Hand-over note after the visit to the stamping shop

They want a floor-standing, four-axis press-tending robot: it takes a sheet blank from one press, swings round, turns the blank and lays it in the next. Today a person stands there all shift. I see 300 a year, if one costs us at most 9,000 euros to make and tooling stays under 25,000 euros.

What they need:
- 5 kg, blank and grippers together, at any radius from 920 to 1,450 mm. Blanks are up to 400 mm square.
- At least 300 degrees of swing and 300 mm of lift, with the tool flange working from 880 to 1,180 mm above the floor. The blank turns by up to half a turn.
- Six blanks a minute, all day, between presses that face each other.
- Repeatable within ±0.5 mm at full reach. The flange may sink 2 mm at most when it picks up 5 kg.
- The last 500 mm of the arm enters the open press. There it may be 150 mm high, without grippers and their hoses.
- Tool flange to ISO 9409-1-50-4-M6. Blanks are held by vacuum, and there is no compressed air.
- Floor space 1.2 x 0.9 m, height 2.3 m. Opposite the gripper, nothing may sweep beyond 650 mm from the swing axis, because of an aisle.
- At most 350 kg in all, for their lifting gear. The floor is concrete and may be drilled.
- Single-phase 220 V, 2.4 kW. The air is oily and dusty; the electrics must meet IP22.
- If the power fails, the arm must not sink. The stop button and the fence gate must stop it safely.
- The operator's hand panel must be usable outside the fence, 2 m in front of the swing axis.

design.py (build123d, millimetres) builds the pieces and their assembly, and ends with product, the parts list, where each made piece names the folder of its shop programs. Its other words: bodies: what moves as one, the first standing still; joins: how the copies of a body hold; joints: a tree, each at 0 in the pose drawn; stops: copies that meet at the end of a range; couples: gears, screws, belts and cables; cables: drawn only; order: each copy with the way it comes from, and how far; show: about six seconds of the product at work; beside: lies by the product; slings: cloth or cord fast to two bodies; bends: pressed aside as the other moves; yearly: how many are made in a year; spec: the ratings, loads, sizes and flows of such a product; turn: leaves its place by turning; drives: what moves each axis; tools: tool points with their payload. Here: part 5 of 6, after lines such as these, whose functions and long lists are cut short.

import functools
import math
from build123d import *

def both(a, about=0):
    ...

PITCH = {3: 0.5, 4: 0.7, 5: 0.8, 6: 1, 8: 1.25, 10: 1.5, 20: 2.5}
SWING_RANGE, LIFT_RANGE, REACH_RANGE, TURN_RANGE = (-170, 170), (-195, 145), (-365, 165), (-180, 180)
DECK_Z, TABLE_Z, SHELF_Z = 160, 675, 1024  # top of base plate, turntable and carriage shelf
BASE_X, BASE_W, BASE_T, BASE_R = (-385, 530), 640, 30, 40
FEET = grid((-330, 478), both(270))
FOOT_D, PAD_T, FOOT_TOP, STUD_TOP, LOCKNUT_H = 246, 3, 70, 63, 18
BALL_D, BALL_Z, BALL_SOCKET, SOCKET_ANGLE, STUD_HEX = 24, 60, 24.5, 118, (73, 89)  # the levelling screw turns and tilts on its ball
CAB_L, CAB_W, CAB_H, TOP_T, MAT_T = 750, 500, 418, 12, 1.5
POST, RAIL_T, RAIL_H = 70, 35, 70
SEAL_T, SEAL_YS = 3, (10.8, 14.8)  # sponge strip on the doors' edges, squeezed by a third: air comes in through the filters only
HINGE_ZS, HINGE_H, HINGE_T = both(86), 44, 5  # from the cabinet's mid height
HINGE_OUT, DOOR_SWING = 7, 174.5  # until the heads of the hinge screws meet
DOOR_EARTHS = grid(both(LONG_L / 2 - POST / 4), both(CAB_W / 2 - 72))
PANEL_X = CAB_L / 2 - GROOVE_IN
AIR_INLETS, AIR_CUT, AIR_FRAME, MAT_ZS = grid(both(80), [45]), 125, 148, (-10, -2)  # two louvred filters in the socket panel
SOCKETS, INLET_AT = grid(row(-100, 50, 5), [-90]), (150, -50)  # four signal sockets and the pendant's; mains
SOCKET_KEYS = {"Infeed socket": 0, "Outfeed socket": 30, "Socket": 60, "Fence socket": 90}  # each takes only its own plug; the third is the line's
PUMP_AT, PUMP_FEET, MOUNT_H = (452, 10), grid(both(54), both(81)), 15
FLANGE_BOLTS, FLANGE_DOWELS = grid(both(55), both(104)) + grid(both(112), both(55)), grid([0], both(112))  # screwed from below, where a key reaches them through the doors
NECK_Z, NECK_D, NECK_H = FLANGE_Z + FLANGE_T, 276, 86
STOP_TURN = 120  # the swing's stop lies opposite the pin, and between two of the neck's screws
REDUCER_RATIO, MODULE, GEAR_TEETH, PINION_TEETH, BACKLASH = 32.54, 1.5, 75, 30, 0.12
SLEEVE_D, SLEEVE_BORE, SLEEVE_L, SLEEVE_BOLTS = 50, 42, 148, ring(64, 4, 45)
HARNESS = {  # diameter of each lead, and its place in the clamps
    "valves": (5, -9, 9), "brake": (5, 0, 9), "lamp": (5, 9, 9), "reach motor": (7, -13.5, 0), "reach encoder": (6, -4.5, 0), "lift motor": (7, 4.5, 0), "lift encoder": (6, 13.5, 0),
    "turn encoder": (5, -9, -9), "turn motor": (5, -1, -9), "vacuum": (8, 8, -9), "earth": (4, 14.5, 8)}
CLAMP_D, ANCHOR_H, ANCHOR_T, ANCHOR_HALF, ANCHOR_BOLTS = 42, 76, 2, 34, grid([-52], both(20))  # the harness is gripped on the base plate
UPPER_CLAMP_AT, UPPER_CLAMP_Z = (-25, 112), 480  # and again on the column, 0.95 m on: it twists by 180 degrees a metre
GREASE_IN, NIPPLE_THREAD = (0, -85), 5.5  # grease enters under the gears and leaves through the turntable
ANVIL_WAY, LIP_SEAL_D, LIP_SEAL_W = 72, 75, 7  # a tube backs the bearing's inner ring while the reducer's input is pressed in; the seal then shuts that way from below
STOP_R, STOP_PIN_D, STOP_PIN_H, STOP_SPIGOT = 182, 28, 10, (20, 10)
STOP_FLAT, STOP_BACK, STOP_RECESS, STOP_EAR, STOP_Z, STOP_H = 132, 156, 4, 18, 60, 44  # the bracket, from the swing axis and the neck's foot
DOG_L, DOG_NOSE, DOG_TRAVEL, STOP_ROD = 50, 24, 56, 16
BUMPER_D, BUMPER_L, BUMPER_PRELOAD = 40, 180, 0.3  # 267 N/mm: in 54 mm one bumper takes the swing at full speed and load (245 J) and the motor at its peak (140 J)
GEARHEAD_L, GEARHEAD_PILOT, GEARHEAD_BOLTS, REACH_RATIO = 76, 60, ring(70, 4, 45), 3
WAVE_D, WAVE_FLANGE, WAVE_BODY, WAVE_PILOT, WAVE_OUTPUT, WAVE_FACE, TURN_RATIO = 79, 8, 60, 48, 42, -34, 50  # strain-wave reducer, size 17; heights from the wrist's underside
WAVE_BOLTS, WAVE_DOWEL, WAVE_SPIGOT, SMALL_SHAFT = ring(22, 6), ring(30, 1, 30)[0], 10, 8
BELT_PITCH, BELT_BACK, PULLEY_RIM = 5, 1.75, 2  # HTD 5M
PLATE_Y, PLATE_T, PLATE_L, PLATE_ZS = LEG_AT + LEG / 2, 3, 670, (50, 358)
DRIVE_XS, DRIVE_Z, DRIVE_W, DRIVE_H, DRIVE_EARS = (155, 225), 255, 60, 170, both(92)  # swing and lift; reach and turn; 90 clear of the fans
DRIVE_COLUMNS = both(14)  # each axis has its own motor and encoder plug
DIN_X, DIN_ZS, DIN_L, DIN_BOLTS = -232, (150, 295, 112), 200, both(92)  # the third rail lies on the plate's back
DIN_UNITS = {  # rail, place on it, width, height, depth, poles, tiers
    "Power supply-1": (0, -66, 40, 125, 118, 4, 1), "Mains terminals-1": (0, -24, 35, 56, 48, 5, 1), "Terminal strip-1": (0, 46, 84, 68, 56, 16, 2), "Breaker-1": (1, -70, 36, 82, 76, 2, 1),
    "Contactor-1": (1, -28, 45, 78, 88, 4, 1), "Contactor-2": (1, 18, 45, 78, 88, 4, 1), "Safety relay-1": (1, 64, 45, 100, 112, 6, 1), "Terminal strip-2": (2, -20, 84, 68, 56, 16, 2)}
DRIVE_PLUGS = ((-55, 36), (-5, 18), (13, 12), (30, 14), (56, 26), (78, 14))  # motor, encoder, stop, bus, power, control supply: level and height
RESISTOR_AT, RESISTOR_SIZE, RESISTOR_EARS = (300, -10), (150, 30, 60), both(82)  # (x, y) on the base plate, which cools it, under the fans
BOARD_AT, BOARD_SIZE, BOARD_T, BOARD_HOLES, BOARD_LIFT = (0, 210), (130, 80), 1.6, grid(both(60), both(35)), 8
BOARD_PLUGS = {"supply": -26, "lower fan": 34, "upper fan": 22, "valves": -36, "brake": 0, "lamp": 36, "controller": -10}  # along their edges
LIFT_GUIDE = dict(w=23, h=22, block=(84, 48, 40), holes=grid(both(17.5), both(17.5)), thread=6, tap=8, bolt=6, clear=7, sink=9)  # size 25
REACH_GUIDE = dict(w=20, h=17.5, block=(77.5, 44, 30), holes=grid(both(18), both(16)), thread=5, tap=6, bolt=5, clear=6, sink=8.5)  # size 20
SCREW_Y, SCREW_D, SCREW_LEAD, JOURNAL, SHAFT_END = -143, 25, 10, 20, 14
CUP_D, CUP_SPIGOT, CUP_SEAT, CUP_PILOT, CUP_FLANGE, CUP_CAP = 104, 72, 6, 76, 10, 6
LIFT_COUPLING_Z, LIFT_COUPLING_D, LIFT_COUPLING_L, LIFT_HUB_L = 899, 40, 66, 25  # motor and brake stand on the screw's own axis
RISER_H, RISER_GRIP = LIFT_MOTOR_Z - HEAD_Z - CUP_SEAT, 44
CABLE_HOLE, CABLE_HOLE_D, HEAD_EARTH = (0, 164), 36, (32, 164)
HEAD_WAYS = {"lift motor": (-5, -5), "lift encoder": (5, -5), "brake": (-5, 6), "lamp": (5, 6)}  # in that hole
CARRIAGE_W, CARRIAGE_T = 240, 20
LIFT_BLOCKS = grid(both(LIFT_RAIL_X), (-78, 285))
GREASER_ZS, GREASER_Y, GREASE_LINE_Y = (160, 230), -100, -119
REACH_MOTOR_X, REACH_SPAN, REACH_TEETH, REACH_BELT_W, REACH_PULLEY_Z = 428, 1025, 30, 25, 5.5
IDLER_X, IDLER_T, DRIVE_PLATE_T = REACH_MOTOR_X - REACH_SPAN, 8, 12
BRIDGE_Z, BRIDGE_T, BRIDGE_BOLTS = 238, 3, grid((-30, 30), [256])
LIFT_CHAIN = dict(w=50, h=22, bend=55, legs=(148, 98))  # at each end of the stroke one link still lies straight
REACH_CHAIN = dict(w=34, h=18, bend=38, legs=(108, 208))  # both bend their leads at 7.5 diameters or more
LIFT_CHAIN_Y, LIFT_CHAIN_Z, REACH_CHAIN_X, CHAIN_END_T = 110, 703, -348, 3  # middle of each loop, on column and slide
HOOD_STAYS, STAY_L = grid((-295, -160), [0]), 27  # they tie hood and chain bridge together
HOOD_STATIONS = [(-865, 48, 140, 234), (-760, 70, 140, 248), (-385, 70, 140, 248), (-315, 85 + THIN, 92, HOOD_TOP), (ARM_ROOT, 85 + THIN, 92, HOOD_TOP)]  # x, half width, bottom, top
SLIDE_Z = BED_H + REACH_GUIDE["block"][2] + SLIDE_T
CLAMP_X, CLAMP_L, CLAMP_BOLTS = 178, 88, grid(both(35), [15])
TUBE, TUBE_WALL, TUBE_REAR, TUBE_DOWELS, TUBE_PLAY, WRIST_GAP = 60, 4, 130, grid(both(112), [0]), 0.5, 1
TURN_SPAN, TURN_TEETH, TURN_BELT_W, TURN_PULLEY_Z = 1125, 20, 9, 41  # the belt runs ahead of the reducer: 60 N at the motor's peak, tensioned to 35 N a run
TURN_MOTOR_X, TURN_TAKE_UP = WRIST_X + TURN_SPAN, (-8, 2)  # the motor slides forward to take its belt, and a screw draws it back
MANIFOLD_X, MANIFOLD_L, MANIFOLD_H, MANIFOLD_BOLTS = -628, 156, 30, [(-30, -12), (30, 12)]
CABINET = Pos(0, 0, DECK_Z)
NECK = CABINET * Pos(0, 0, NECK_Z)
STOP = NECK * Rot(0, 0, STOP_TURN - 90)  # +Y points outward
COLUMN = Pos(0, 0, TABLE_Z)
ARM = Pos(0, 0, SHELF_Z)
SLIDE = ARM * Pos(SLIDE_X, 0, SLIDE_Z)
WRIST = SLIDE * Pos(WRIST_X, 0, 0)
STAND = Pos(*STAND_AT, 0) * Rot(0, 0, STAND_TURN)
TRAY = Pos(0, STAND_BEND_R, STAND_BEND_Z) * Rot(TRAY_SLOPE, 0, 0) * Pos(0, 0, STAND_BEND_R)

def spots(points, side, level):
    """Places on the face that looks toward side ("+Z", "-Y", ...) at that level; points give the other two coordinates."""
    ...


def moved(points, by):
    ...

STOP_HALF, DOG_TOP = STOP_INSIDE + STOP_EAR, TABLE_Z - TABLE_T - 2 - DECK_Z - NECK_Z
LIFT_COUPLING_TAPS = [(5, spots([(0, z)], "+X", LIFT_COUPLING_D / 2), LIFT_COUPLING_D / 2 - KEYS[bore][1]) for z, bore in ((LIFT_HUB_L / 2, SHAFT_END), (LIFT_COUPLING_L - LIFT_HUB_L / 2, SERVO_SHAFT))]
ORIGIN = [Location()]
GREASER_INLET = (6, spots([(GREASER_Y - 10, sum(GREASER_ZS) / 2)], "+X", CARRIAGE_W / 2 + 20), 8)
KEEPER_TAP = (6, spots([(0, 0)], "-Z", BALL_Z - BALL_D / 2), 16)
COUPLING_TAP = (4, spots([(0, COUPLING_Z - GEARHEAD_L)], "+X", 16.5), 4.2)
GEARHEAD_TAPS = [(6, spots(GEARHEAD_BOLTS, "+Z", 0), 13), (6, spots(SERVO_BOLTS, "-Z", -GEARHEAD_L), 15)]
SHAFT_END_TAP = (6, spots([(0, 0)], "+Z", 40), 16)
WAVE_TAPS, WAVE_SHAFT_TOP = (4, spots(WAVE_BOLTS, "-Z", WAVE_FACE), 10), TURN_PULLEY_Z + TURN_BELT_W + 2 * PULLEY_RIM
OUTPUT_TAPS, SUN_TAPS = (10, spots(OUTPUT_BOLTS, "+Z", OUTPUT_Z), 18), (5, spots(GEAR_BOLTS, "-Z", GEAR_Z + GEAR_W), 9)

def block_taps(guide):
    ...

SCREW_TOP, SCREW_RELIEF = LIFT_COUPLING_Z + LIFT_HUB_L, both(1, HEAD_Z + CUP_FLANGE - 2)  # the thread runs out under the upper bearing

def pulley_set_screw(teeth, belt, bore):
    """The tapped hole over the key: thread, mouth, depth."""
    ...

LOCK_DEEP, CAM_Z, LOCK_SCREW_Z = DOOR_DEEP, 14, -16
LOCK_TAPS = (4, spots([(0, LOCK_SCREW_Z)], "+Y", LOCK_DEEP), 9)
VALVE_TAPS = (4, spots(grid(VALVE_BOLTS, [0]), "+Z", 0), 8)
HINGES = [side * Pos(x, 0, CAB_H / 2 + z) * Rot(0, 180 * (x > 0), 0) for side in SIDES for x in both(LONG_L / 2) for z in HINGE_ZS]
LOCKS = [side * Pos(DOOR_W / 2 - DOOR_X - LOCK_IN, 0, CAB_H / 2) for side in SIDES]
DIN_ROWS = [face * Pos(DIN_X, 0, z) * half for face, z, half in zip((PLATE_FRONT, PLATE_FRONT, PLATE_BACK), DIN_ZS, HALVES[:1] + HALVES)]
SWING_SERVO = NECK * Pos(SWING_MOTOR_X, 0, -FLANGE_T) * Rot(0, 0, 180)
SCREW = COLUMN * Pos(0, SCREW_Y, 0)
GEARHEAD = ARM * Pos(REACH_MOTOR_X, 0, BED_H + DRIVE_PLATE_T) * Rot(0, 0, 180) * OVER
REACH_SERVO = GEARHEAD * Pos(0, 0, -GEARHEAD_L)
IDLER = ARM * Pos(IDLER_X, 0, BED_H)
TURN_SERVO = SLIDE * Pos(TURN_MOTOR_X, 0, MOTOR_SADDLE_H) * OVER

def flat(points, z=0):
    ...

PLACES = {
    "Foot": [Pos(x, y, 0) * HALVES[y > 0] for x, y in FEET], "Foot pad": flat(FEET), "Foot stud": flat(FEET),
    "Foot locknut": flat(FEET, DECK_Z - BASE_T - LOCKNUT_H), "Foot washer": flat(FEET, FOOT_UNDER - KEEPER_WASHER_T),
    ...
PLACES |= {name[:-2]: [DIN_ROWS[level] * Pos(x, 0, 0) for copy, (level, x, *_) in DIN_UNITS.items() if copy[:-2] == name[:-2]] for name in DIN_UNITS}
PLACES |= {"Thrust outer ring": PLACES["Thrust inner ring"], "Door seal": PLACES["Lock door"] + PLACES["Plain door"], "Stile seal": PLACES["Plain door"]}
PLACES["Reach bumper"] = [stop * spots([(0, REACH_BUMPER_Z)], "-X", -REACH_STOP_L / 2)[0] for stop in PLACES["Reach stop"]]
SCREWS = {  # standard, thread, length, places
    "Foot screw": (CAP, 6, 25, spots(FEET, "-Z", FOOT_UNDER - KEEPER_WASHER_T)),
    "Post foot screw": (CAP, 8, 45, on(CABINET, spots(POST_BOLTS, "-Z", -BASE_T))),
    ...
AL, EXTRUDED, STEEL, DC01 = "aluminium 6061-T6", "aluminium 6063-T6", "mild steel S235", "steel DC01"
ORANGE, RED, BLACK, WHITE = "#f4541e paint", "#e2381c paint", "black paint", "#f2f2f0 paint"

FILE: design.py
MADE = {  # material and finish
    ("cast iron", BLACK): ["Foot"],
    ("rubber NBR", "black rubber"): ["Foot pad", "Top mat"],
    (AL, WHITE): ["Base plate", "Top plate"],
    (EXTRUDED, "#e4e6e8 paint"): ["Post", "Long rail", "Short rail", "Arm tube"],
    (EXTRUDED, "aluminium"): ["Tower", "Bed"],
    ("PVC", "black plastic"): ["Long strip", "Short strip", "Post strip", "End strip", "Mid strip"],
    (DC01, RED): ["Lock door", "Door strike", "Plain door", "Fan panel", "Socket panel"],
    (DC01, ORANGE): ["Side cover", "Cover lid", "Front panel", "Housing wrap", "Housing near side", "Housing far side", "Cap arch", "Cap front", "Cap back", "Trough",
                     "Hood nose", "Hood taper", "Hood middle", "Hood flare", "Hood root", "Tail pan", "Pan end", "Tail hood", "Tail end"],
    (DC01, "zinc steel"): ["Cable riser", "Cable duct", "Chain bridge", "Harness anchor"],
    ("galvanised steel DX51D", "zinc steel"): ["Electrical plate"],
    (STEEL, BLACK): ["Pedestal sole", "Pedestal leg", "Pedestal head", "Pedestal flange", "Stand sole", "Stand upright", "Stand lip"],
    (AL, BLACK): ["Swing housing", "Turntable"],
    ("case-hardening steel 16MnCr5", "blackened steel"): ["Centre gear", "Swing pinion"],
    ("steel C45", "blackened steel"): ["Stop pin", "Stop bracket", "Stop dog", "Bearing cup", "Bearing cap", "Idler plate", "Spindle", "Tool disc"],
    (AL, "aluminium"): ["Cable sleeve", "Head plate", "Motor riser", "Carriage plate", "Shelf", "Gusset", "Nut housing", "Reach stop", "Drive plate", "Slide plate",
                        "Belt clamp", "Clamp jaw", "Tube saddle", "Motor saddle", "Wrist housing", "Wrist hub", "Tool bar"],
    ("aluminium 5052-H32", "aluminium"): ["Wrist lid"],
    ("FR4", "green plastic"): ["Interface board"],
}


def thread(male, d, start, end, pitch=None):
    return {"male": male, "d": d, "pitch": pitch or PITCH[d], "from": list(start), "to": list(end)}


def shank(d, z, pitch=None):
    return [thread(True, d, (0, 0, z[0]), (0, 0, z[1]), pitch)]


def taps(*sets, pitch=None):
    return [thread(False, d, p.position, (p * Pos(0, 0, -depth)).position, pitch) for d, at, depth in sets for p in at]


def bought(name, material, finish, grams=None, threads=()):
    return {"bought": name, "material": material, "finish": finish} | ({"grams": grams} if grams else {}) | ({"threads": threads} if threads else {})


def steel(name, grams=None, threads=()):
    return bought(name, "steel", "steel", grams, threads)


def plastic(name, colour, grams=None, threads=()):
    return bought(name, "plastic", f"{colour} plastic", grams, threads)


def alloy(name, grams=None, threads=(), finish="aluminium"):
    return bought(name, "aluminium", finish, grams, threads)


def rubber(name, grams=None, threads=()):
    return bought(name, "rubber", "black rubber", grams, threads)


ENCODER = "17-bit multi-turn absolute encoder, battery-backed"
SERVO_750 = f"AC servo motor 220 V 750 W 2.39 N m 3000 rpm, 80 frame, shaft seal, {ENCODER}"
SERVO_HEAVY, SERVO_BRAKED = SERVO_750 + ", high-inertia rotor 2.9 kg cm2", SERVO_750 + ", 24 V holding brake 3.2 N m"
SERVO_100 = f"AC servo motor 220 V 100 W 0.32 N m 3000 rpm, 40 frame, {ENCODER}"
DRIVE_FITTINGS = "with stop input, safe torque off, dynamic brake, separate control supply and encoder battery"
SERVOS = {"Swing": SERVO_HEAVY, "Lift": SERVO_BRAKED, "Reach": SERVO_750}
REDUCER, PLANETARY, STRAIN_WAVE = "hollow cycloidal reducer 50C, 32.54:1, with main bearing", "planetary gearbox 80, 3:1", "sealed strain wave reducer size 17, 50:1, 16 N m rated, 34 N m peak, with input shaft and output bearing"
BALL_SCREW, GUIDE_25, GUIDE_20 = "ball screw 25 x 10 C5 with flanged nut, ends machined", "linear guide HGH25CA", "linear guide HGH20CA"
TOWER_LAMP, TEACH_PENDANT, VACUUM_PUMP = "LED tower lamp 50 mm 24 V 3 W, three tiers, with M12 plug", "teach pendant 24 V 8 W, 7 inch, with two-channel emergency stop, three-position enabling switch and teach/auto key", "oil-free piston vacuum pump 220 V 300 W with thermal cut-out"
IDLER_UNIT, CHAIN_50, CHAIN_34 = "flanged idler pulley HTD 5M 30 teeth on a stud, two 6001 ball bearings", "drag chain 15 x 45 R55 with tie combs on its end brackets", "drag chain 12 x 30 R38 with tie combs on its end brackets"
DOOR_LOCK, AIR_FILTER = "flush cabinet lock MS603 with cam", f"snap-in louvred air inlet {AIR_FRAME} x {AIR_FRAME} with G3 filter mat, IP54"
FINE_NUT = taps((JOURNAL, [Pos(0, 0, 10)], 10), pitch=1)
BOUGHT = {
    "Foot stud": steel("levelling screw M20, 8.8, with hexagon 30 and ball end 24", threads=shank(20, (DECK_Z + STUD_TOP, STUD_HEX[1])) + taps(KEEPER_TAP)),
    "Foot washer": rubber("steel washer 6.6 x 18 with bonded rubber face"), "Hose clip": plastic("nylon screw-on clip for hose 8", "black"),
    "Air filter": plastic(AIR_FILTER, "light grey", 110), "Filter mat": bought(AIR_FILTER, "felt", "white fabric", 5),
    **{name: bought(f"self-adhesive sponge strip 4 x {SEAL_T}, closed-cell NBR", "foam", "black rubber") for name in ("Door seal", "Stile seal")},
    "Foot locknut": {"bought": "ISO4032 M20"}, "Door nut": {"bought": "CLINCH M5"}, "Door earth nut": {"bought": "ISO4032 M5"}, "Panel nut": {"bought": "CLINCH M5"}, "Panel earth nut": {"bought": "ISO4032 M5"},
    **{name: {"bought": "CLINCH M4"} for name in ("Trough nut", "Plate nut", "Door bolt nut")}, **{name: {"bought": "ISO10511 M4"} for name in ("Fan nut", "Lift chain nut", "Chain end nut")},
    "Earth stud": {"bought": "STUD M5x15"}, "Earth nut": {"bought": "ISO4032 M5"}, "Board standoff": {"bought": f"STANDOFF M3x{BOARD_LIFT}"}, "Pan standoff": {"bought": "STANDOFF M4x12"},
    **{f"{name} dowel": {"bought": f"ISO2338 {size}"} for size, names in (
        ("8x24", ("Neck", "Bed", "Stop", "Table", "Sole", "Shelf", "Datum")), ("8x20", ("Flange",)), ("4x10", ("Spindle",)), ("6x20", ("Tower",)), ("6x16", ("Tool", "Tongue")), ("6x12", ("Tube",))) for name in names},
    "Neck seal": {"bought": "ORING 214x3"}, "Sleeve seal": {"bought": "ORING 47x2"}, "Motor seal": {"bought": "ORING 71x1.5"}, "Reducer seal": {"bought": "ORING 183x2"}, "Vent seal": {"bought": "ORING 8x1.5"},

    "Grease nipple": steel("grease nipple DIN 71412 M6", threads=shank(6, (0, -NIPPLE_THREAD))), "Grease plug": steel("grease relief plug M6, opens at 0.2 bar", threads=shank(6, (0, -NIPPLE_THREAD))),
    "Grease tee": bought("grease tee M6 for two tubes of 4", "brass", "brass", threads=shank(6, (0, NIPPLE_THREAD))), "Greaser": alloy("progressive grease distributor, five outlets", threads=taps(GREASER_INLET)),
    "Lip seal": bought(f"radial shaft seal {SLEEVE_D} x {LIP_SEAL_D} x {LIP_SEAL_W} NBR", "rubber NBR", "black rubber"),
    "Grommet": rubber("open grommet 50 for 3 mm sheet"), "Harness clamp": rubber("slit cable clamp insert 42, eleven ways"), "Sleeve bush": plastic("nylon cable bush 42 x 39", "black"),
    **{name: rubber("slit cable clamp insert 36, four ways") for name in ("Head insert", "Hose insert")}, "Tube plug": plastic("ribbed plug for tube 60 x 60 x 4; ribs not drawn", "black"),
    "Gland nut": plastic("gland locknut M16x1.5", "black", threads=taps((16, [Pos(0, 0, 8)], 8), pitch=1.5)),
    **{name: steel("panel nut M20x1.5", threads=taps((20, [Pos(0, 0, 10)], 10), pitch=1.5)) for name in ("Switch nut", "Socket nut", "Lamp nut")},
    "Inlet nut": steel("panel nut M25x1.5", threads=taps((25, [Pos(0, 0, 10)], 10), pitch=1.5)), "End washer": steel("shaft end washer 28 x 6.6 x 2"),
    "Screw locknut": steel("precision locknut M20x1", threads=FINE_NUT),
    "T-nut": steel("T-slot nut M5, slot 8", threads=taps((5, spots([(0, 0)], "-Y", 0.8), 5.7))),
    "Pan spacer": steel("spacer M4 x 15, male and female", threads=shank(4, (0, -6)) + taps((4, [Pos(0, 0, 15)], 9))),
    "Hood stay": steel(f"spacer M4 x {STAY_L}, tapped through", threads=taps((4, [Pos(0, 0, STAY_L)], STAY_L))),
    **{name: bought("profile hinge 56 x 44", "zinc", BLACK) for name in ("Post hinge", "Door hinge")},
    "Lock": bought(DOOR_LOCK, "zinc", "chrome", threads=taps(LOCK_TAPS)), "Lock cam": steel(DOOR_LOCK),  # the handle that pops out and turns the cam is drawn on the case
    "Lock bracket": steel("lock fixing bracket"), "Door catch": plastic("magnetic door catch", "black"),
    "Fan": plastic("fan 92 x 25, 24 V 3 W", "black", 95), "Fan guard": bought("wire finger guard 92", "steel", "chrome"),
    "Gland": plastic("cable gland M16x1.5", "black", threads=shank(16, (0, -8), 1.5)),
    "Main switch": plastic("two-pole rotary isolator 250 V 20 A", "black", 60, shank(20, (0, 13), 1.5)),
    "Mains inlet": alloy("mains inlet 25, 250 V 20 A, two poles and earth, with male pins", threads=shank(25, (0, -16), 1.5)),
    **{name: alloy(f"push-pull signal socket 20, 24 V, 8 poles, key at {key} degrees", threads=shank(20, (0, -16), 1.5)) for name, key in SOCKET_KEYS.items()},
    "Pendant socket": alloy("keyed circular socket 20, 19 poles", threads=shank(20, (0, -16), 1.5) + shank(20, (3, 14), 1)),
    "Pendant plug": alloy("keyed circular plug 20, 19 poles", threads=taps((20, [Pos(0, 0, 14)], 9), pitch=1)),
    "Vacuum pump": alloy(VACUUM_PUMP, 5600), "Pump cowl": plastic(VACUUM_PUMP, "black", 100), "Pump pipe": bought(VACUUM_PUMP, "copper", "copper"), "Pump elbow": plastic(VACUUM_PUMP, "white"),
    "Pump mount": rubber("rubber mount 20 x 15 M5, male and female", threads=shank(5, (0, -8)) + taps((5, [Pos(0, 0, MOUNT_H)], 8))),
    "Servo drive": plastic(f"two-axis servo drive 220 V 2 x 750 W, 5.5 A rated and 17 A peak an axis, {DRIVE_FITTINGS}", "dark grey", 1800),
    "DIN rail": steel(f"top-hat rail EN 60715 35 x 7.5 x {DIN_L}"), "Breaker": plastic("two-pole circuit breaker C16 250 V", "white", 220),
    "Contactor": plastic("contactor 18 A, coil 24 V 5 W", "light grey", 350), "Safety relay": plastic("safety relay 24 V 3 W, two-channel inputs for stop, gate and enabling switch, instant and 0.5 s delayed outputs", "yellow", 320),
    "Power supply": alloy("power supply 220 V to 24 V 5 A", 600), "Terminal strip": plastic("two-tier terminal blocks 1.5 mm2 for 24 V, 32 ways", "grey", 210),
    "Mains terminals": plastic("terminal blocks 2.5 mm2 24 A, 5 ways with earth, between end walls", "#e08020", 60),
    "Motion controller": alloy("four-axis motion controller 24 V 10 W", 750, finish=BLACK), "Mains filter": alloy("mains filter 250 V 20 A", 300), "Braking resistor": alloy("aluminium-clad braking resistor 50 ohm 200 W, with a thermal switch that opens at 150 C", 480),
    **{f"{axis} motor": alloy(name, 1800, finish=BLACK) for axis, name in SERVOS.items()},
    **{f"{axis} rotor": steel(name, 1020 if axis == "Swing" else 800) for axis, name in SERVOS.items()},
    **{f"{axis} encoder": plastic(name, "dark grey", 110) for axis, name in SERVOS.items()},
    "Lift brake": bought(SERVO_BRAKED, "steel", BLACK, 750), "Turn motor": alloy(SERVO_100, 370, finish=BLACK), "Turn rotor": steel(SERVO_100, 100),
    "Reducer case": steel(REDUCER, 5800), "Reducer output": steel(REDUCER, 7900, taps(OUTPUT_TAPS)), "Reducer input": steel(REDUCER, 900, taps(SUN_TAPS)),
    "Reach gearhead": alloy(PLANETARY, 1400, taps(*GEARHEAD_TAPS)), "Gearhead output": steel(PLANETARY, 380, taps(SHAFT_END_TAP)), "Gearhead input": steel(PLANETARY, 180, taps(COUPLING_TAP)),
    "Turn gearhead": steel(STRAIN_WAVE, 520), "Turn output": steel(STRAIN_WAVE, 210, taps(WAVE_TAPS)), "Turn input": steel(STRAIN_WAVE, 100),
    **{f"{place} {side} ring": steel(name) for side in ("inner", "outer") for place, name in (
        ("Input", "ball bearing 6813, 65 x 85 x 10"), ("Floating", "sealed needle roller bearing NA4904-2RS, 20 x 37 x 18"), ("Thrust", "sealed angular-contact bearing 7204-2RS, 20 x 47 x 14, of a matched pair"))},
    "Lift rail": steel(GUIDE_25, 2630), "Lift block": steel(GUIDE_25, 510, taps(block_taps(LIFT_GUIDE))),
    "Reach rail": steel(GUIDE_20, 1790), "Reach block": steel(GUIDE_20, 300, taps(block_taps(REACH_GUIDE))),
    "Ball screw": steel(BALL_SCREW, 3400, shank(JOURNAL, (LIFT_COUPLING_Z, SCREW_RELIEF[1]), 1)), "Ball nut": steel(BALL_SCREW, 560),
    "Lift coupling": alloy("backlash-free jaw coupling 40 x 66, 17 N m, bores 14 and 19 with keyways", 150, taps(*LIFT_COUPLING_TAPS)),
    **{name: alloy(f"pulley HTD 5M, {teeth} teeth, belt {belt}, bore {bore} with keyway", threads=taps(pulley_set_screw(teeth, belt, bore))) for name, teeth, belt, bore in (
        ("Reach pulley", REACH_TEETH, REACH_BELT_W, 20), ("Turn pulley", TURN_TEETH, TURN_BELT_W, SMALL_SHAFT))},
    **{name: rubber(f"steel-cord toothed belt HTD 5M, {2 * span + teeth * BELT_PITCH} x {width}") for name, teeth, span, width in (
        ("Reach belt", REACH_TEETH, REACH_SPAN, REACH_BELT_W), ("Turn belt", TURN_TEETH, TURN_SPAN, TURN_BELT_W))},  # the reach belt is open, its ends in the clamp: drawn closed
    "Idler": alloy(IDLER_UNIT), "Idler stud": steel(IDLER_UNIT, threads=shank(10, (0, IDLER_T))),
    **{name: rubber("urethane buffer 25 x 30 M6", threads=shank(6, (0, -10))) for name in ("Lift buffer", "Reach bumper")},
    "Swing bumper": rubber(f"urethane die spring {BUMPER_D} x {BUMPER_L}, 95 Shore A"), "Stop rod": steel(f"hardened shaft {STOP_ROD} h6 x {2 * STOP_HALF:.0f}"),
    "Lift chain": plastic(CHAIN_50, "black"), "Lift chain end": plastic(CHAIN_50, "black"),
    "Reach chain": plastic(CHAIN_34, "black"), "Reach chain end": plastic(CHAIN_34, "black"),
    "Rear bellows": bought("pleated way cover 300 wide", "fabric", "black fabric"), "Front bellows": bought("pleated way cover 170 wide", "fabric", "black fabric"),
    "Vacuum valves": alloy("vacuum and release solenoid valves 24 V 2 x 2.5 W with check valve", 190, taps(VALVE_TAPS)), "Pressure display": plastic("digital vacuum switch 24 V 1 W", "light grey", 40),
    "Filter manifold": alloy("vacuum filter manifold with push-in fittings, one of 8 and four of 6", 380),
    "Lamp foot": plastic(TOWER_LAMP, "light grey", 90, shank(20, (0, -14), 1.5)), "Lamp top": plastic(TOWER_LAMP, "light grey", 15),
    "Green lamp": plastic(TOWER_LAMP, "#1e9e46", 50), "Yellow lamp": plastic(TOWER_LAMP, "#f0c020", 50), "Red lamp": plastic(TOWER_LAMP, "#d82020", 50),
    "Pendant": plastic(TEACH_PENDANT, "black", 1100), "Pendant bezel": plastic(TEACH_PENDANT, "#e6e6ea", 90), "Touch screen": bought(TEACH_PENDANT, "glass", "#38405a paint"),
    "Stop collar": plastic(TEACH_PENDANT, "yellow"), "Stop button": plastic(TEACH_PENDANT, "#e02818"),
}
PIECES = {name: {"folder": name.lower().replace(" ", "_"), "material": material, "finish": finish} for (material, finish), names in MADE.items() for name in names}
PIECES |= BOUGHT | {name: {"bought": f"{standard} M{d}x{length}"} for name, (standard, d, length, _) in SCREWS.items()}
PIECES["Base plate"]["threads"] = taps((20, flat(FEET), BASE_T))


def each(*names):
    """Every copy of these pieces; a name with its number stands for itself."""
    count = lambda name: len(SCREWS[name][3] if name in SCREWS else PLACES.get(name, ORIGIN))
    return [copy for name in names for copy in ([f"{name}-{k + 1}" for k in range(count(name))] if name in PIECES else [name])]


def joined(how, first, second):
    """Pairs the copies of two pieces in turn."""
    a, b = each(first), each(second)
    return [[a[k % len(a)], b[k % len(b)], how] for k in range(max(len(a), len(b)))]


def seams(*names):
    return [[f"{a}-1", f"{b}-1", "weld"] for a, b in zip(names, names[1:])]


def some(name, *which):
    return [f"{name}-{k}" for k in which]


def leaf(k):
    """What swings with a lock door."""
    pair = (4 * k - 3, 4 * k - 2)
    return [f"{name}-{k}" for name in ("Lock door", "Door seal", "Lock", "Lock bracket", "Lock screw")] + some("Door strike", k, k + 2) + some("Door earth nut", 2 * k - 1) + [c for name in ("Door hinge", "Door nut", "Hinge door screw") for c in some(name, *pair)]


DOORS = {"near": 1, "far": 2}
BODIES = {  # chains, bellows and belts bend between two links; each is listed with one of them
    "base": [],  # with the plain doors, which stay bolted until a fitter takes the bolts out from inside
    **{f"{side} door": leaf(k) for side, k in DOORS.items()}, **{f"{side} cam": some("Lock cam", k) for side, k in DOORS.items()},
    "stop dog": each("Stop dog"),
    "swing rotor": each("Swing rotor", "Swing pinion", "Pinion set screw"),
    "swing input": each("Reducer input", "Centre gear", "Gear screw", "Input inner ring"),
    "column": each("Reducer output", "Turntable", "Turntable screw", "Table dowel", "Vent seal", "Grease plug", "Cable sleeve", "Sleeve bush", "Harness clamp-1", "Sleeve seal", "Sleeve screw", "Column earth screw", "Stop pin", "Stop pin screw",
                   "Tower", "Tower dowel", "Rail tower screw", "Far tower screw",
                   "Head plate", "Head screw", "Head insert", "Lift rail", "Lift rail screw", "Lift buffer", "Floating outer ring", "Thrust outer ring", "Bearing cup", "Bearing cap", "Cup screw",
                   "Motor riser", "Riser screw", "Lift motor", "Lift brake", "Lift encoder", "Lift motor screw", "Cable riser", "Cable riser screw", "Cable duct", "Duct screw", "Lift chain", "Lift chain screw", "Lift chain nut",
                   "Side cover", "Cover lid", "Front panel", "Housing wrap", "Housing near side", "Housing far side", "Rear cover screw", "Front cover screw", "Cap arch", "Cap front", "Cap back", "Cap screw",
                   "Lamp foot", "Green lamp", "Yellow lamp", "Red lamp", "Lamp top", "Lamp nut", "Rear bellows", "Front bellows"),
    "lift screw": each("Ball screw", "Floating inner ring", "Thrust inner ring", "Screw locknut", "Lift coupling", "Lift coupling screw", "Lift rotor"),
    "carriage": each("Carriage plate", "Lift block", "Lift block screw", "Shelf", "Shelf screw", "Shelf dowel", "Datum dowel", "Gusset", "Gusset screw", "Nut housing", "Nut housing screw", "Ball nut", "Ball nut screw", "Bed", "Bed dowel", "Bed screw",
                     "Greaser", "Greaser screw", "Grease nipple-2", "Reach rail", "Reach rail screw", "Reach stop", "Reach bumper", "Reach bumper screw", "Drive plate", "Drive plate screw", "Reach gearhead", "Gearhead screw", "Reach motor", "Reach encoder", "Reach motor screw",
                     "Reach belt", "Idler plate", "Idler stud", "Idler screw", "Jack screw", "Chain bridge", "Bridge screw", "Lift chain end", "Reach chain end", "Chain end screw", "Chain end nut", "Vacuum valves", "Valve screw",
                     "Trough", "Trough nut", "Trough screw", "Hood nose", "Hood taper", "Hood middle", "Hood flare", "Hood root", "Hood screw", "Hood stay", "Stay foot screw", "Stay head screw", "Pressure display",
                     "Tail pan", "Pan end", "Pan standoff", "Pan spacer", "Pan screw", "Pan side screw", "Tail hood", "Tail end", "Tail screw"),
    "reach pulley": each("Gearhead output", "Reach pulley", "Reach pulley set screw", "End washer", "Reach pulley screw"),
    "reach rotor": each("Reach rotor", "Gearhead input", "Reach coupling screw"),
    "idler": each("Idler"),
    "slide": each("Slide plate", "Reach block", "Reach block screw", "Belt clamp", "Clamp screw", "Clamp jaw", "Jaw screw", "Tube dowel", "Arm tube", "Tube saddle", "Motor saddle", "Saddle screw",
                  "Motor saddle screw", "Turn jack screw", "Tongue dowel", "Grease tee", "Grease nipple-3", "Grease nipple-4", "Tube plug", "Hose clip", "Clip screw", "Hose insert", "Filter manifold", "Manifold screw", "Reach chain", "Reach chain screw", "Turn gearhead", "Turn motor", "Turn motor screw", "Turn belt",
                  "Wrist housing", "Tongue screw", "Wrist lid", "Lid screw", "Wrist hub", "Hub screw"),
    "turn rotor": each("Turn rotor", "Turn pulley-1", "Turn pulley set screw-1"),
    "turn input": each("Turn input", "Turn pulley-2", "Turn pulley set screw-2"),
    "tool": each("Turn output", "Spindle", "Spindle screw", "Spindle dowel", "Tool dowel", "Tool bar", "Tool disc", "Tool screw"),
}
JOINS = [  # set screws, and the screws of column and arm, go in with threadlocker
    *joined("glue", "Foot pad", "Foot"), *joined("glue", "Top mat", "Top plate"), *joined("glue", "Swing bumper", "Stop bracket"),
    *[[f"{kind} strip-{k + 1}", f"{kind} rail-{k % 2 + 2 * (k // 4) + 1}", "snap"] for kind in ("Long", "Short") for k in range(8)],
    *[[copy, f"Post-{post}", "snap"] for name, posts in (("Post strip", (4, 1, 2, 3)), ("Mid strip", (3, 4, 1, 2)), ("End strip", (3, 4, 1, 2) * 2)) for copy, post in zip(each(name), posts)],
    *[[copy, f"{('Lock', 'Plain')[k // 2 % 2]} door-{k // 4 + 1}", "press"] for k, copy in enumerate(each("Door nut"))],
    *joined("weld", "Door strike", "Lock door"), *joined("press", "Door bolt nut", "Plain door"), ["Panel nut-1", "Fan panel-1", "press"], ["Panel nut-2", "Socket panel-1", "press"],
    *joined("weld", "Pedestal leg", "Pedestal sole"), *joined("weld", "Pedestal leg", "Pedestal head"), *joined("press", "Sole dowel", "Base plate"), *joined("press", "Flange dowel", "Pedestal head"),
    *[[copy, door, "glue"] for copy, door in zip(each("Door seal", "Stile seal"), each("Lock door", "Plain door", "Plain door"))], *joined("snap", "Air filter", "Socket panel"),
    *joined("press", "Shelf dowel", "Shelf"), *joined("press", "Datum dowel", "Carriage plate"), *joined("press", "Spindle dowel", "Spindle"),
    *joined("press", "Board standoff", "Electrical plate"), *joined("press", "Earth stud", "Electrical plate"), *joined("press", "Plate nut", "Electrical plate"),
    *joined("press", "Grommet", "Electrical plate"), *[[copy, wall, "press"] for copy, wall in zip(each("Sleeve bush"), each("Cable sleeve", "Cable sleeve", "Cable duct"))],
    ["Harness clamp-1", "Cable riser-1", "press"], ["Harness clamp-2", "Harness anchor-1", "press"],
    *[[copy, f"DIN rail-{level + 1}", "snap"] for copy, (level, *_) in DIN_UNITS.items()],
    *joined("press", "Input outer ring", "Pedestal flange"), *joined("press", "Input inner ring", "Reducer input"), *joined("press", "Lip seal", "Pedestal flange"),
    *joined("press", "Neck dowel", "Pedestal flange"), *joined("press", "Bed dowel", "Shelf"), *joined("press", "Tube dowel", "Slide plate"), *joined("press", "Tool dowel", "Spindle"),
    *joined("press", "Stop dowel", "Swing housing"), *joined("press", "Table dowel", "Reducer output"), *joined("press", "Tower dowel", "Tower-1"), *joined("press", "Tongue dowel", "Wrist housing"),
    *joined("press", "Floating outer ring", "Turntable"), *joined("press", "Floating inner ring", "Ball screw"),  # its rollers let the screw grow
    *joined("press", "Head insert", "Head plate"), *[[f"{name}-1", "Arm tube-1", "press"] for name in ("Tube plug", "Hose insert")],
    *joined("weld", "Cover lid", "Side cover"), *seams("Housing near side", "Housing wrap", "Housing far side"), *seams("Cap front", "Cap arch", "Cap back"),
    *seams("Hood nose", "Hood taper", "Hood middle", "Hood flare", "Hood root"), *seams("Tail pan", "Pan end"), *seams("Tail hood", "Tail end"), *seams("Stand sole", "Stand upright", "Stand lip"),
    *joined("press", "Trough nut", "Trough"), *joined("press", "Pan standoff", "Tail pan"), *joined("snap", "Pressure display", "Hood root"),
    *joined("glue", "Rear bellows", "Tail pan"), *joined("glue", "Rear bellows", "Housing wrap"), *joined("glue", "Front bellows", "Trough"), *joined("glue", "Front bellows", "Front panel"),  # by glued hook-and-loop tape
    *joined("rests", "Pendant", "Stand upright"), *joined("rests", "Pendant", "Stand lip"),
]

UP, DOWN, FRONT, REAR, NEAR, FAR = [0, 0, 1], [0, 0, -1], [-1, 0, 0], [1, 0, 0], [0, -1, 0], [0, 1, 0]


def joint(name, kind, base, moves, place, axis=UP, **more):
    return {"name": name, "type": kind, "on": base, "moves": moves, "at": list(place.position), "axis": axis, **more}


JOINTS = [
    joint("swing", "hinge", "base", "column", COLUMN, range=SWING_RANGE),
    joint("swing input", "hinge", "base", "swing input", NECK), joint("swing rotor", "hinge", "base", "swing rotor", SWING_SERVO),
    joint("stop dog", "slide", "base", "stop dog", STOP * Pos(0, STOP_R, STOP_Z), list((Rot(0, 0, STOP_TURN - 90) * Pos(1, 0, 0)).position), range=both(DOG_TRAVEL), holds_by=some("Swing bumper", 1) + each("Stop dog")),
    joint("lift", "slide", "column", "carriage", ARM, range=LIFT_RANGE),
    joint("lift screw", "hinge", "column", "lift screw", SCREW),
    joint("reach", "slide", "carriage", "slide", SLIDE, FRONT, range=REACH_RANGE),
    joint("reach pulley", "hinge", "carriage", "reach pulley", GEARHEAD), joint("reach rotor", "hinge", "carriage", "reach rotor", REACH_SERVO), joint("idler", "hinge", "carriage", "idler", IDLER),
    joint("turn", "hinge", "slide", "tool", WRIST, range=TURN_RANGE),
    joint("turn input", "hinge", "slide", "turn input", WRIST), joint("turn rotor", "hinge", "slide", "turn rotor", TURN_SERVO),
    *[move for (side, k), out in zip(DOORS.items(), (NEAR, FAR)) for move in (
        joint(f"{side} door", "hinge", "base", f"{side} door", HINGES[4 * k - 4] * Pos(0, -HINGE_OUT, 0), DOWN, range=(0, DOOR_SWING), after={f"{side} lock": 90}, holds_by="hand"),
        joint(f"{side} lock", "hinge", f"{side} door", f"{side} cam", LOCKS[k - 1] * Pos(0, 0, CAM_Z), out, range=(0, 90), holds_by=some("Lock", k) + some("Lock cam", k)))],
]
COUPLES = [
    {"follows": "swing input", "drive": "swing", "ratio": REDUCER_RATIO, "between": each("Reducer input", "Reducer output"), "unit": True},
    {"follows": "swing rotor", "drive": "swing input", "ratio": -GEAR_TEETH / PINION_TEETH, "between": each("Swing pinion", "Centre gear")},
    {"follows": "lift screw", "drive": "lift", "ratio": -360 / SCREW_LEAD, "between": each("Ball screw", "Ball nut"), "unit": True},
    {"follows": "reach pulley", "drive": "reach", "ratio": 360 / (REACH_TEETH * BELT_PITCH), "between": each("Reach pulley", "Belt clamp"), "belt": "Reach belt-1"},
    {"follows": "idler", "drive": "reach pulley", "between": each("Idler", "Reach pulley"), "belt": "Reach belt-1"},
    {"follows": "reach rotor", "drive": "reach pulley", "ratio": REACH_RATIO, "between": each("Gearhead input", "Gearhead output"), "unit": True},
    {"follows": "turn input", "drive": "turn", "ratio": -TURN_RATIO, "between": each("Turn input", "Turn output"), "unit": True},
    {"follows": "turn rotor", "drive": "turn input", "between": each("Turn pulley"), "belt": "Turn belt-1"},
]
DRIVES = [  # motor torque x ratio x efficiency; speeds at 3000 rpm, the reach at 1200
    {"joint": "swing", "by": each("Swing motor", "Swing rotor"), "rated": 155, "peak": 465, "speed": 221, "brake": False},
    {"joint": "lift", "by": each("Lift motor", "Lift rotor"), "rated": 1300, "peak": 3900, "speed": 500, "brake": True},
    {"joint": "reach", "by": each("Reach motor", "Reach rotor"), "rated": 280, "peak": 840, "speed": 1000, "brake": False},
    {"joint": "turn", "by": each("Turn motor", "Turn rotor"), "rated": 11, "peak": 30, "speed": 360, "brake": False},  # the drive keeps its peak under the reducer's
]


def put(way, travel, *names):
    return [{"put": each(*names), "from": way, "travel": travel}]


def first(*names):
    return [{"put": each(*names)}]


def group(name, *steps):
    return [{"group": name, "steps": [step for some in steps for step in some]}]


def axis_of(place, local=UP):
    return [round(c, 4) + 0 for c in (place * Pos(*local)).position - place.position]


def along_own(places, names, travel, local=UP):
    """One step for the copies that come from the same side."""
    ways = [axis_of(place, local) for place in places]
    return [{"put": [name for name, w in zip(names, ways) if w == way], "from": way, "travel": travel} for k, way in enumerate(ways) if way not in ways[:k]]


def screw(name, *which):
    _, _, length, places = SCREWS[name]
    which = which or range(1, len(places) + 1)
    return along_own([places[k - 1] for k in which], [f"{name}-{k}" for k in which], length + RECESS.get(name, 15))


def threaded(name):
    """A belt is laid round its pulleys while they stand close, and is then tensioned."""
    return [{"put": each(name), "in_place": "threaded"}]


def hang(k, *steps):
    """One of the four doors gets its hinges and earth strap on the bench, and is screwed to its post."""
    out, back, pair = *((NEAR, FAR) if k < 3 else (FAR, NEAR)), (2 * k - 1, 2 * k)
    fittings = put(back, 20, *some("Door nut", *pair)), put(out, 20, *some("Post hinge", *pair), *some("Door hinge", *pair)), screw("Hinge door screw", *pair), put(back, 12, f"Door earth nut-{k}")
    return group(f"leaf {k}", *steps, *fittings) + put(out, 100, f"@leaf {k}") + screw("Hinge post screw", k, k + 4)


RECESS = {"Bottom rail screw": RAIL_H, "Top rail screw": RAIL_H, "Neck screw": NECK_H, "Manifold screw": MANIFOLD_H, "Reach coupling screw": 30,
          "Riser screw": RISER_H - RISER_GRIP, "Lift coupling screw": CUP_D / 2}
STAND_UP, STOP_OUTWARD = axis_of(STAND * TRAY), axis_of(STOP, FAR)
ORDER = [step for steps in (
    first("Base plate"), screw("Base earth screw"), put(UP, 20, "Harness anchor"), screw("Anchor screw"), put(UP, 30, "Harness clamp-2"), put(UP, 30, "Braking resistor"), screw("Resistor screw"),
    # Pedestal with the swing drive
    group("swing servo", first("Swing motor", "Swing rotor", "Swing encoder"), put(UP, 40, "Swing pinion"), screw("Pinion set screw")),
    group("input", first("Reducer input"), put(DOWN, 40, "Centre gear"), screw("Gear screw")),  # the input comes loose with the reducer
    group("reducer", first("Reducer output", "Reducer case"), put(UP, 30, "Table dowel")),
    group("pedestal", first("Pedestal head"), put(DOWN, 20, "Pedestal leg"), put(DOWN, 20, "Pedestal sole"), put(UP, 20, "Flange dowel")),
    put(UP, 30, "Sole dowel"), put(UP, 100, "@pedestal"), screw("Pedestal screw"),
    group("flange", first("Pedestal flange"), put(UP, 20, "Input outer ring", "Input inner ring"), put(UP, 40, "@input"), put(DOWN, 20, "Lip seal"), put(DOWN, 20, "Grease nipple-1"),
          put(DOWN, 20, "Motor seal"), put(DOWN, 60, "@swing servo"), screw("Swing motor screw"), put(UP, 20, "Neck dowel")),
    put(UP, 200, "@flange"), [{"put": some("Flange screw", k), "path": [[0, 0, -45], [0, 2 * y, 0] if abs(y) > abs(x) else [2 * x, 0, 0]]} for k, (x, y) in enumerate(FLANGE_BOLTS, 1)],  # in between the legs
    put(UP, 30, "Neck seal"), put(UP, 40, "Swing housing"), screw("Neck screw"), put(UP, 60, "Reducer seal"), put(UP, 120, "@reducer"), screw("Reducer screw"),
    # Electrical plate
    group("switchgear", first("Electrical plate"), along_own(PLACES["Plate nut"], each("Plate nut"), 10), put(NEAR, 10, "Grommet"), put(NEAR, 20, "Board standoff"),
          put(FAR, 20, "Earth stud"), put(NEAR, 20, "Earth nut"), put(FAR, 20, "Interface board"), screw("Board screw"), along_own(DIN_ROWS, each("DIN rail"), 20, NEAR), screw("DIN rail screw"),
          along_own([DIN_ROWS[level] for level, *_ in DIN_UNITS.values()], list(DIN_UNITS), 20, NEAR), put(NEAR, 20, "Servo drive"), screw("Drive screw"),
          put(FAR, 20, "Motion controller", "Mains filter"), screw("Unit screw")),
    put(FAR, 400, "@switchgear"), screw("Plate screw"),
    # Cabinet
    put(UP, 100, *some("Long rail", 1, 2), *some("Short rail", 1, 2)), screw("Bottom rail screw"),
    put(UP, 100, "Post"), screw("Post foot screw"), put(UP, CAB_H, "T-nut"),
    *[steps for k in range(1, len(FEET) + 1) for steps in (
        group(f"foot {k}", first(f"Foot-{k}"), put(UP, 30, f"Foot stud-{k}"), put(DOWN, 50, f"Foot washer-{k}"), screw("Foot screw", k), put(DOWN, 10, f"Foot pad-{k}"), put(UP, 120, f"Foot locknut-{k}")),
        put(DOWN, 100, f"@foot {k}"))],
    group("fan end", first("Fan panel"), put(FRONT, 20, "Fan"), put(REAR, 20, "Fan guard"), screw("Fan screw"), put(FRONT, 20, "Fan nut"), put(REAR, 20, "Gland"), put(FRONT, 20, "Gland nut"), put(FRONT, 40, "Main switch"), put(REAR, 40, "Switch nut"),
          put(FRONT, 10, "Panel nut-1"), screw("Panel earth screw", 1), put(FRONT, 12, "Panel earth nut-1")),
    group("socket end", first("Socket panel"), put(FRONT, 30, *SOCKET_KEYS, "Pendant socket", "Mains inlet"), put(REAR, 30, "Socket nut", "Inlet nut"),
          *[put(FRONT, 30, f"Air filter-{k}", f"Filter mat-{k}") for k in (1, 2)],
          put(REAR, 10, "Panel nut-2"), screw("Panel earth screw", 2), put(REAR, 12, "Panel earth nut-2")),
    put(UP, CAB_H, "@fan end"), put(UP, CAB_H, "@socket end"),
    put(UP, 20, *some("Door catch", 1, 2)), screw("Catch screw", 1, 2, 3, 4),
    *[steps for k, out, back in ((1, NEAR, FAR), (2, FAR, NEAR)) for steps in (
        hang(2 * k - 1, first(f"Lock door-{k}"), put(back, 20, *some("Door strike", k, k + 2)), put(back, 20, f"Door seal-{k}"), put(out, 30, f"Lock-{k}"), put(back, 30, f"Lock cam-{k}", f"Lock bracket-{k}"), screw("Lock screw", k)),
        hang(2 * k, first(f"Plain door-{k}"), put(UP, 20, f"Door bolt nut-{k}"), put(DOWN, 20, f"Door bolt nut-{k + 2}"), put(back, 20, f"Door seal-{k + 2}"), put(back, 20, f"Stile seal-{k}")),
        [{"put": some("Door bolt", n), "path": [[0, 0, way], [0, 50 * back[1], 0], [0, 0, CAB_H]]} for n, way in ((k, 20), (k + 2, -20))])],
    group("top", first("Top plate"), put(DOWN, 20, *some("Long rail", 3, 4), *some("Short rail", 3, 4)), screw("Top rail screw"), put(DOWN, 20, *some("Door catch", 3, 4)), screw("Catch screw", 5, 6, 7, 8)),
    put(UP, 200, "@top"), screw("Post head screw"), put(UP, 100, "Top mat"),
    put(STOP_OUTWARD, 30, "Stop dowel"), put(STOP_OUTWARD, 30, "Stop bracket"), screw("Stop bracket screw"), put(UP, 60, "Stop dog"), put(UP, 60, "Swing bumper"), put(axis_of(STOP, REAR), 2 * STOP_HALF, "Stop rod"), screw("Stop rod screw"),
    *[along_own(PLACES[name], each(name), 8, NEAR) for name in MADE["PVC", "black plastic"]],
    put(UP, 30, "Pump mount"), put(REAR, 200, "Vacuum pump", "Pump cowl", "Pump pipe", "Pump elbow"), screw("Pump screw"),
    # Column, built on the bench
    group("sleeve", first("Cable sleeve"), put(DOWN, SLEEVE_L, "Sleeve seal"), put(UP, 30, "Sleeve bush-1"), put(DOWN, 30, "Sleeve bush-2")),
    group("rail tower", first("Tower-1"), put(DOWN, 20, *some("Tower dowel", 1, 2)), put(UP, 20, *some("Tower dowel", 3, 4)), put(FAR, 30, "Lift rail"), screw("Lift rail screw"), put(DOWN, 400, *some("Lift block", 1, 3)), put(UP, 400, *some("Lift block", 2, 4))),
    group("far tower", first("Tower-2"), put(NEAR, 30, "Cable riser"), screw("Cable riser screw"), put(UP, 30, "Harness clamp-1"),
          put(NEAR, 30, "Cable duct"), screw("Duct screw"), put(DOWN, 30, "Sleeve bush-3")),
    group("screw", first("Ball screw", "Ball nut"), put(DOWN, 30, "Floating inner ring"), put(UP, 600, "Nut housing")),  # the needle bearing comes apart: each ring is pressed on its own
    group("ledge", first("Shelf"), put(NEAR, 20, "Shelf dowel")),
    group("bracket", first("Carriage plate"), put(NEAR, 30, "Datum dowel"), put(FAR, 20, "@ledge"), screw("Shelf screw"), put(FAR, 200, "Gusset"), screw("Gusset screw"), put(UP, 30, "Bed dowel"),
          put(REAR, 20, "Greaser"), screw("Greaser screw"), put(REAR, 20, "Grease nipple-2")),
    group("head", first("Head plate"), put(DOWN, 20, *some("Lift buffer", 3, 4)), put(UP, 30, "Head insert"), screw("Column earth screw")),
    group("mast", first("Turntable"), put(UP, SLEEVE_L + 20, "@sleeve"), screw("Sleeve screw"), put(DOWN, 20, "Stop pin"), screw("Stop pin screw"), put(UP, 30, "Floating outer ring"),
          put(DOWN, 10, "Vent seal"), put(UP, 20, "Grease plug"), put(UP, 20, *some("Lift buffer", 1, 2)), put(UP, 100, "@rail tower"), screw("Rail tower screw"), put(UP, 900, "@screw"), put(FAR, 400, "@bracket"), screw("Lift block screw"), screw("Nut housing screw"),
          put(UP, 100, "@far tower"), screw("Far tower screw"), put(UP, 120, "@head"), screw("Head screw"), put(UP, 100, "Bearing cup"),
          put(UP, 100, "Thrust outer ring-1", "Thrust inner ring-1"), put(UP, 100, "Thrust outer ring-2", "Thrust inner ring-2"), put(UP, 60, "Screw locknut"), put(UP, 60, "Bearing cap"), screw("Cup screw"),
          [{"put": each("Ball nut screw"), "path": [[0, 0, -200], [0, 120, 0], [300, 0, 0]]}], put(UP, 40, "Lift coupling"), screw("Lift coupling screw", 1), put(UP, 100, "Motor riser"), screw("Riser screw"),
          put(UP, 50, "Lift motor", "Lift rotor", "Lift brake", "Lift encoder"), screw("Lift motor screw"), screw("Lift coupling screw", 2)),
    put(UP, 200, "@mast"), [{"put": each("Turntable screw"), "path": [[0, 0, 60], [250, 0, 0]]}],
    # Arm, built on the bench
    group("wrist gear", first("Turn gearhead", "Turn output", "Turn input"), put(UP, 20, "Turn pulley-2"), screw("Turn pulley set screw", 2)),
    group("spindle unit", first("Spindle"), put(UP, 20, "Spindle dowel"), put(DOWN, 20, "Tool dowel")),
    group("wrist", first("Wrist housing"), put(DOWN, 80, "@wrist gear"), put(DOWN, 50, "Wrist hub"), screw("Hub screw"), put(DOWN, 30, "@spindle unit"), screw("Spindle screw")),
    group("turn servo", first("Motor saddle"), put(UP, 40, "Turn motor", "Turn rotor"), screw("Turn motor screw"), put(DOWN, 60, "Turn pulley-1"), screw("Turn pulley set screw", 1)),
    group("reach servo", first("Reach gearhead", "Gearhead output", "Gearhead input"), put(DOWN, 60, "Drive plate"), screw("Gearhead screw"), put(DOWN, 50, "Reach pulley"), put(DOWN, 10, "End washer"), screw("Reach pulley screw"), screw("Reach pulley set screw"),
          put(UP, 50, "Reach motor", "Reach rotor", "Reach encoder"), screw("Reach motor screw"), screw("Reach coupling screw")),
    group("tensioner", first("Idler plate"), put(DOWN, 20, "Idler stud", "Idler"), screw("Jack screw")),
    group("slide top", first("Slide plate"), put(UP, 20, "Tube dowel"), put(DOWN, 20, "Grease tee"), put(UP, 20, *some("Grease nipple", 3, 4))),
    group("forearm", first("Arm tube"), put(FRONT, 100, "@wrist"), put(DOWN, 20, "Tongue dowel"), screw("Tongue screw"), put(DOWN, 20, "Hose insert"), put(DOWN, 40, "Filter manifold"), screw("Manifold screw"),
          put(DOWN, 20, "Hose clip"), screw("Clip screw")),
    group("belt grip", first("Belt clamp"), put(NEAR, 20, "Clamp jaw"), screw("Jaw screw")),
    *[group(f"stop {k}", first(f"Reach stop-{k}"), put(way, 20, f"Reach bumper-{k}")) for k, way in ((1, FRONT), (2, REAR))],
    group("arm", first("Bed"), put(UP, 20, "Reach rail"), screw("Reach rail screw"), put(FRONT, 400, *some("Reach block", 1, 2)), put(REAR, 500, *some("Reach block", 3, 4)),
          put(UP, 60, "@reach servo"), screw("Drive plate screw"), put(UP, 60, "@tensioner"), screw("Idler screw"),
          put(UP, 30, "@stop 1"), put(UP, 30, "@stop 2"), screw("Reach bumper screw"), put(UP, 80, "@slide top"), screw("Reach block screw"),
          put(UP, 30, "@forearm"), put(UP, 80, "Tube saddle"), screw("Saddle screw"), put(UP, 80, "@turn servo"), threaded("Turn belt"), screw("Turn jack screw"), screw("Motor saddle screw"),
          [{"put": ["@belt grip"], "path": [[CLAMP_L + 12, 0, 0], [0, 0, 80]]}], screw("Clamp screw"), threaded("Reach belt"),  # the jaw is tightened on the belt's ends with the slide run back
          put(REAR, 30, "Tube plug"), put(UP, 20, "Wrist lid"), screw("Lid screw"), put(UP, 30, "Reach chain", "Reach chain end"), screw("Reach chain screw")),
    [{"put": ["@arm"], "path": [[0, 0, 14], [-700, 0, 0]]}, {"put": each("Bed screw"), "path": [[0, 0, -140], [300, 0, 0]]}],
    put(DOWN, 30, "Tool bar"), put(DOWN, 30, "Tool disc"), screw("Tool screw"),
    put(REAR, 300, "Lift chain", "Lift chain end"), screw("Lift chain screw"), put(FRONT, 12, "Lift chain nut"),
    group("bridge", first("Chain bridge"), put(UP, 20, "Hood stay"), screw("Stay foot screw")),
    put(REAR, 600, "@bridge"), screw("Bridge screw"), screw("Chain end screw"), along_own(PLACES["Chain end nut"], each("Chain end nut"), 10), put(REAR, 250, "Vacuum valves"), screw("Valve screw"),
    # Covers
    *[steps for k, out in ((1, NEAR), (2, FAR)) for steps in (group(f"side {k}", first(f"Side cover-{k}"), put(UP, 20, f"Cover lid-{k}")), put(out, 100, f"@side {k}"))],
    put(FRONT, 1400, "Front panel"), screw("Front cover screw"),
    group("keel", first("Trough"), along_own(PLACES["Trough nut"], each("Trough nut"), 20)), put(FRONT, 1400, "@keel"), screw("Trough screw"), put(FRONT, 100, "Front bellows"),
    group("hood", first("Hood root"), *[put(FRONT, 20, f"Hood {bay}") for bay in ("flare", "middle", "taper", "nose")], put(NEAR, 40, "Pressure display")), put(UP, 200, "@hood"), screw("Hood screw"), screw("Stay head screw"),
    along_own(PLACES["Pan spacer"], each("Pan spacer"), 20),
    group("pan", first("Tail pan"), put(REAR, 20, "Pan end"), along_own(PLACES["Pan standoff"], each("Pan standoff"), 20, DOWN)), put(DOWN, 150, "@pan"), screw("Pan screw"), screw("Pan side screw"),
    group("tail", first("Tail hood"), put(REAR, 20, "Tail end")), put(UP, 150, "@tail"), screw("Tail screw"),
    group("housing", first("Housing wrap"), put(NEAR, 20, "Housing near side"), put(FAR, 20, "Housing far side"), put(FRONT, 200, "Rear bellows")), put(REAR, 450, "@housing"), screw("Rear cover screw"),
    group("cap", first("Cap arch"), put(FRONT, 20, "Cap front"), put(REAR, 20, "Cap back"), put(UP, 30, "Lamp foot", "Green lamp", "Yellow lamp", "Red lamp", "Lamp top"), put(DOWN, 300, "Lamp nut")),
    put(UP, 300, "@cap"), screw("Cap screw"),
    # Pendant
    group("stand", first("Stand sole"), put(UP, 20, "Stand upright"), put(STAND_UP, 20, "Stand lip")), put(REAR, 200, "@stand"),
    put(STAND_UP, 60, "Pendant", "Pendant bezel", "Touch screen", "Stop collar", "Stop button"), put(FRONT, 40, "Pendant plug"),
) for step in steps]

# ---- Cables
def route(body, frame, *points):
    """Corners (x, y, z), or (x, y, z, radius), in a link's frame."""
    return [(body, (frame * Pos(*p[:3])).position, p[3:]) for p in points]

def lead(d, finish, corners, radius=None):
    """Straight runs with a bend at each corner, of three diameters and more."""
    runs = [b[1] - a[1] for a, b in zip(corners, corners[1:])]
    through = [(*corners[0][:2], runs[0].normalized())]
    for (body, at, own), before, after in zip(corners[1:], runs, runs[1:]):
        reach = (own[0] if own else radius or 3.1 * d) * math.tan(math.radians(before.get_angle(after)) / 2)
        reach = min(reach, before.length / 2, after.length / 2) if radius else reach
        through += [(body, at - before.normalized() * reach, before.normalized()), (body, at + after.normalized() * reach, after.normalized())]
    through.append((*corners[-1][:2], runs[-1].normalized()))
    through = through[:1] + [b for a, b in zip(through, through[1:]) if (b[1] - a[1]).length > 1]
    return {"d": d, "finish": finish, "through": [[body, [round(c, 2) for c in at], [round(c, 3) for c in way]] for body, at, way in through]}


cabinet, column, carriage, slide = [functools.partial(route, *link) for link in (("base", CABINET), ("column", COLUMN), ("carriage", ARM), ("slide", SLIDE))]
POWER, SIGNAL, MOTOR, FEEDBACK, HOSE, PROTECTIVE, GREASE, BRAKE = "black rubber", "grey plastic", "#e07020 plastic", "#5a3c96 plastic", "black plastic", "green plastic", "white plastic", "yellow plastic"
DRIVE_FACE, BOARD_Y = PLATE_Y - 158, PLATE_Y + BOARD_LIFT + BOARD_T
MOTOR_PLUG, ENCODER_PLUG, STOP_PLUG, BUS_PLUG, POWER_PLUG, CONTROL_PLUG = [DRIVE_Z + z for z, _ in DRIVE_PLUGS]
DISPLAY_BACK = 24 - HOOD_STATIONS[-1][1]
BOARD_EDGES = both(BOARD_SIZE[1] / 2 - 8, BOARD_AT[1])
CROSSING_ZS, CROSSING_R, VALVE_Z = (48, 96), 50, BRIDGE_Z - 12  # from the sleeve's bush to the duct's, the harness crosses under the carriage's lowest place
OVER_MOTOR_Z = BRIDGE_Z - 6  # under the bridge, leads and hose are tied up clear of the turn motor
VALVE_LEAD_Z, UNDER_VALVE_LEAD_Z = BRIDGE_Z - 3, BRIDGE_Z - 8.5  # the valves' lead crosses between the bridge and the turn motor's leads


def from_drive(axis, plug, level):
    x, y = DRIVE_XS[axis // 2] + DRIVE_COLUMNS[axis % 2], DRIVE_FACE - (23 if plug == MOTOR_PLUG else 34)
    return cabinet((x, DRIVE_FACE, plug), (x, y, plug), (x, y, level))


def to_anchor(axis, plug, name, level):
    """From a drive, low over the base plate, to its place under the lower clamp."""
    _, x, y = HARNESS[name]
    return from_drive(axis, plug, level) + cabinet((80, y, level), (x, y, level))


def from_board(name):
    (_, x, y), plug = HARNESS[name], BOARD_PLUGS[name]
    return cabinet((plug, BOARD_Y + 2.5, BOARD_EDGES[1]), (plug, BOARD_Y + 2.5, 262), (x, BOARD_Y + 24, 300), (x, 85, 300), (x, 85, 22), (x, y, 22))


def up_sleeve(name):
    """Through the lower clamp, the sleeve, the duct and the upper clamp. Three bushes guide it between the clamps, and let it twist when the column swings."""
    _, x, y = HARNESS[name]
    across, (u, v) = Vector(UPPER_CLAMP_AT), moved([(x, y)], UPPER_CLAMP_AT)[0]
    early = across.normalized().dot(Vector(x, y)) * math.tan(math.atan2(across.length, CROSSING_ZS[1] - CROSSING_ZS[0]) / 2)
    return cabinet((x, y, ANCHOR_H + 4)) + column((x, y, CROSSING_ZS[0] - early, CROSSING_R), (u, v, CROSSING_ZS[1] - early, CROSSING_R), (u, v, UPPER_CLAMP_Z + 18))


def up_tower(name, *end):
    x, y = moved([HEAD_WAYS[name]], CABLE_HOLE)[0]
    return up_sleeve(name) + column((x, y, UPPER_CLAMP_Z + 95), (x, y, end[0][1]), *[(x, *p) for p in end])


def grease_line(z, *points):
    return lead(4, GREASE, carriage((CARRIAGE_W / 2, GREASE_LINE_Y, z), (points[0][0], GREASE_LINE_Y, z), *points))


def door_strap(body, side, x):
    """From the nut on the lower hinge's screw, with slack for the door's swing."""
    z, y = CAB_H / 2 + HINGE_ZS[0], CAB_W / 2 - DOOR_EARTHS[1][1]
    return lead(4, PROTECTIVE, route(body, side, (x, 16 - HINGE_T, z)) + route("base", side, (x, y - 27, z), (x, y - 27, z + 42), (x, y, z + 42), (x, y, 5)))


def lift_loop(name, y, exit_z):
    bend = LIFT_CHAIN["bend"]
    return up_sleeve(name) + column((-bend, y, UPPER_CLAMP_Z + 62), (-bend, y, LIFT_CHAIN_Z + bend, bend), (bend, y, LIFT_CHAIN_Z + bend, bend)) + carriage((bend, y, exit_z))


def reach_loop(y):
    bend, nose = REACH_CHAIN["bend"], REACH_CHAIN_X - REACH_CHAIN["bend"]
    return carriage((-330, y, OVER_MOTOR_Z), (-365, y, SLIDE_Z + CHAIN_ZS[1])) + slide((nose, y, CHAIN_ZS[1], bend), (nose, y, CHAIN_ZS[0], bend))


def jumper(d, finish, a, b, out):
    """From one front terminal to another."""
    return lead(d, finish, cabinet(a, (a[0], out, a[2]), (b[0], out, b[2]), b))


def terminal(unit, pole, side):
    """A pole in the lower (0) or upper (1) row of a unit on the top-hat rails."""
    level, x, width, height, depth, poles, _ = DIN_UNITS[unit]
    return tuple((CABINET.inverse() * DIN_ROWS[level] * Pos(x + (pole + 0.5 - poles / 2) * width / poles, -0.7 * depth, both(height / 2 - 6)[side])).position)


def to_terminal(unit, pole, side, out):
    x, y, z = terminal(unit, pole, side)
    return cabinet((x, out, z), (x, y, z))


def from_socket(k, x):
    y, z = -SOCKETS[k][0], CAB_H / 2 + SOCKETS[k][1]
    return cabinet((16 - PANEL_X, y, z), (x, y, z))


def press_lead(k, pole, level):
    """From a socket under the plate to the strip on its back."""
    x, y = terminal(PRESS_STRIP, pole, 0)[0], -SOCKETS[k][0]
    return lead(6, SIGNAL, from_socket(k, -334) + cabinet((-334, y, level), (x, y, level), (x, 200, level)) + to_terminal(PRESS_STRIP, pole, 0, 200))


CHAIN_ZS = both(REACH_CHAIN["bend"], TUBE + CHAIN_END_T + REACH_CHAIN["bend"] + REACH_CHAIN["h"] / 2)
STRIP, PRESS_STRIP, MAINS, RELAY = "Terminal strip-1", "Terminal strip-2", "Mains terminals-1", "Safety relay-1"
INLET_Y, INLET_Z, EARTH_TIP = -INLET_AT[0], CAB_H / 2 + INLET_AT[1], PANEL_X - SCREWS["Panel earth screw"][2]
LIFT_PLUG_Y, CHAIN_X, TURN_PLUG_X = SCREW_Y + 52, LIFT_CHAIN["bend"], TURN_MOTOR_X - 32
RESISTOR_LEADS, RESISTOR_END = both(20, RESISTOR_AT[0]), RESISTOR_AT[1] + RESISTOR_SIZE[0] / 2
PENDANT_SLACK = [(300, 180), (-90, 180), (-90, 40), (250, 40), (250, -100)]
BLOCK_ENDS = (LIFT_BLOCKS[0][1] + LIFT_GUIDE["block"][0] / 2, LIFT_BLOCKS[1][1] - LIFT_GUIDE["block"][0] / 2)
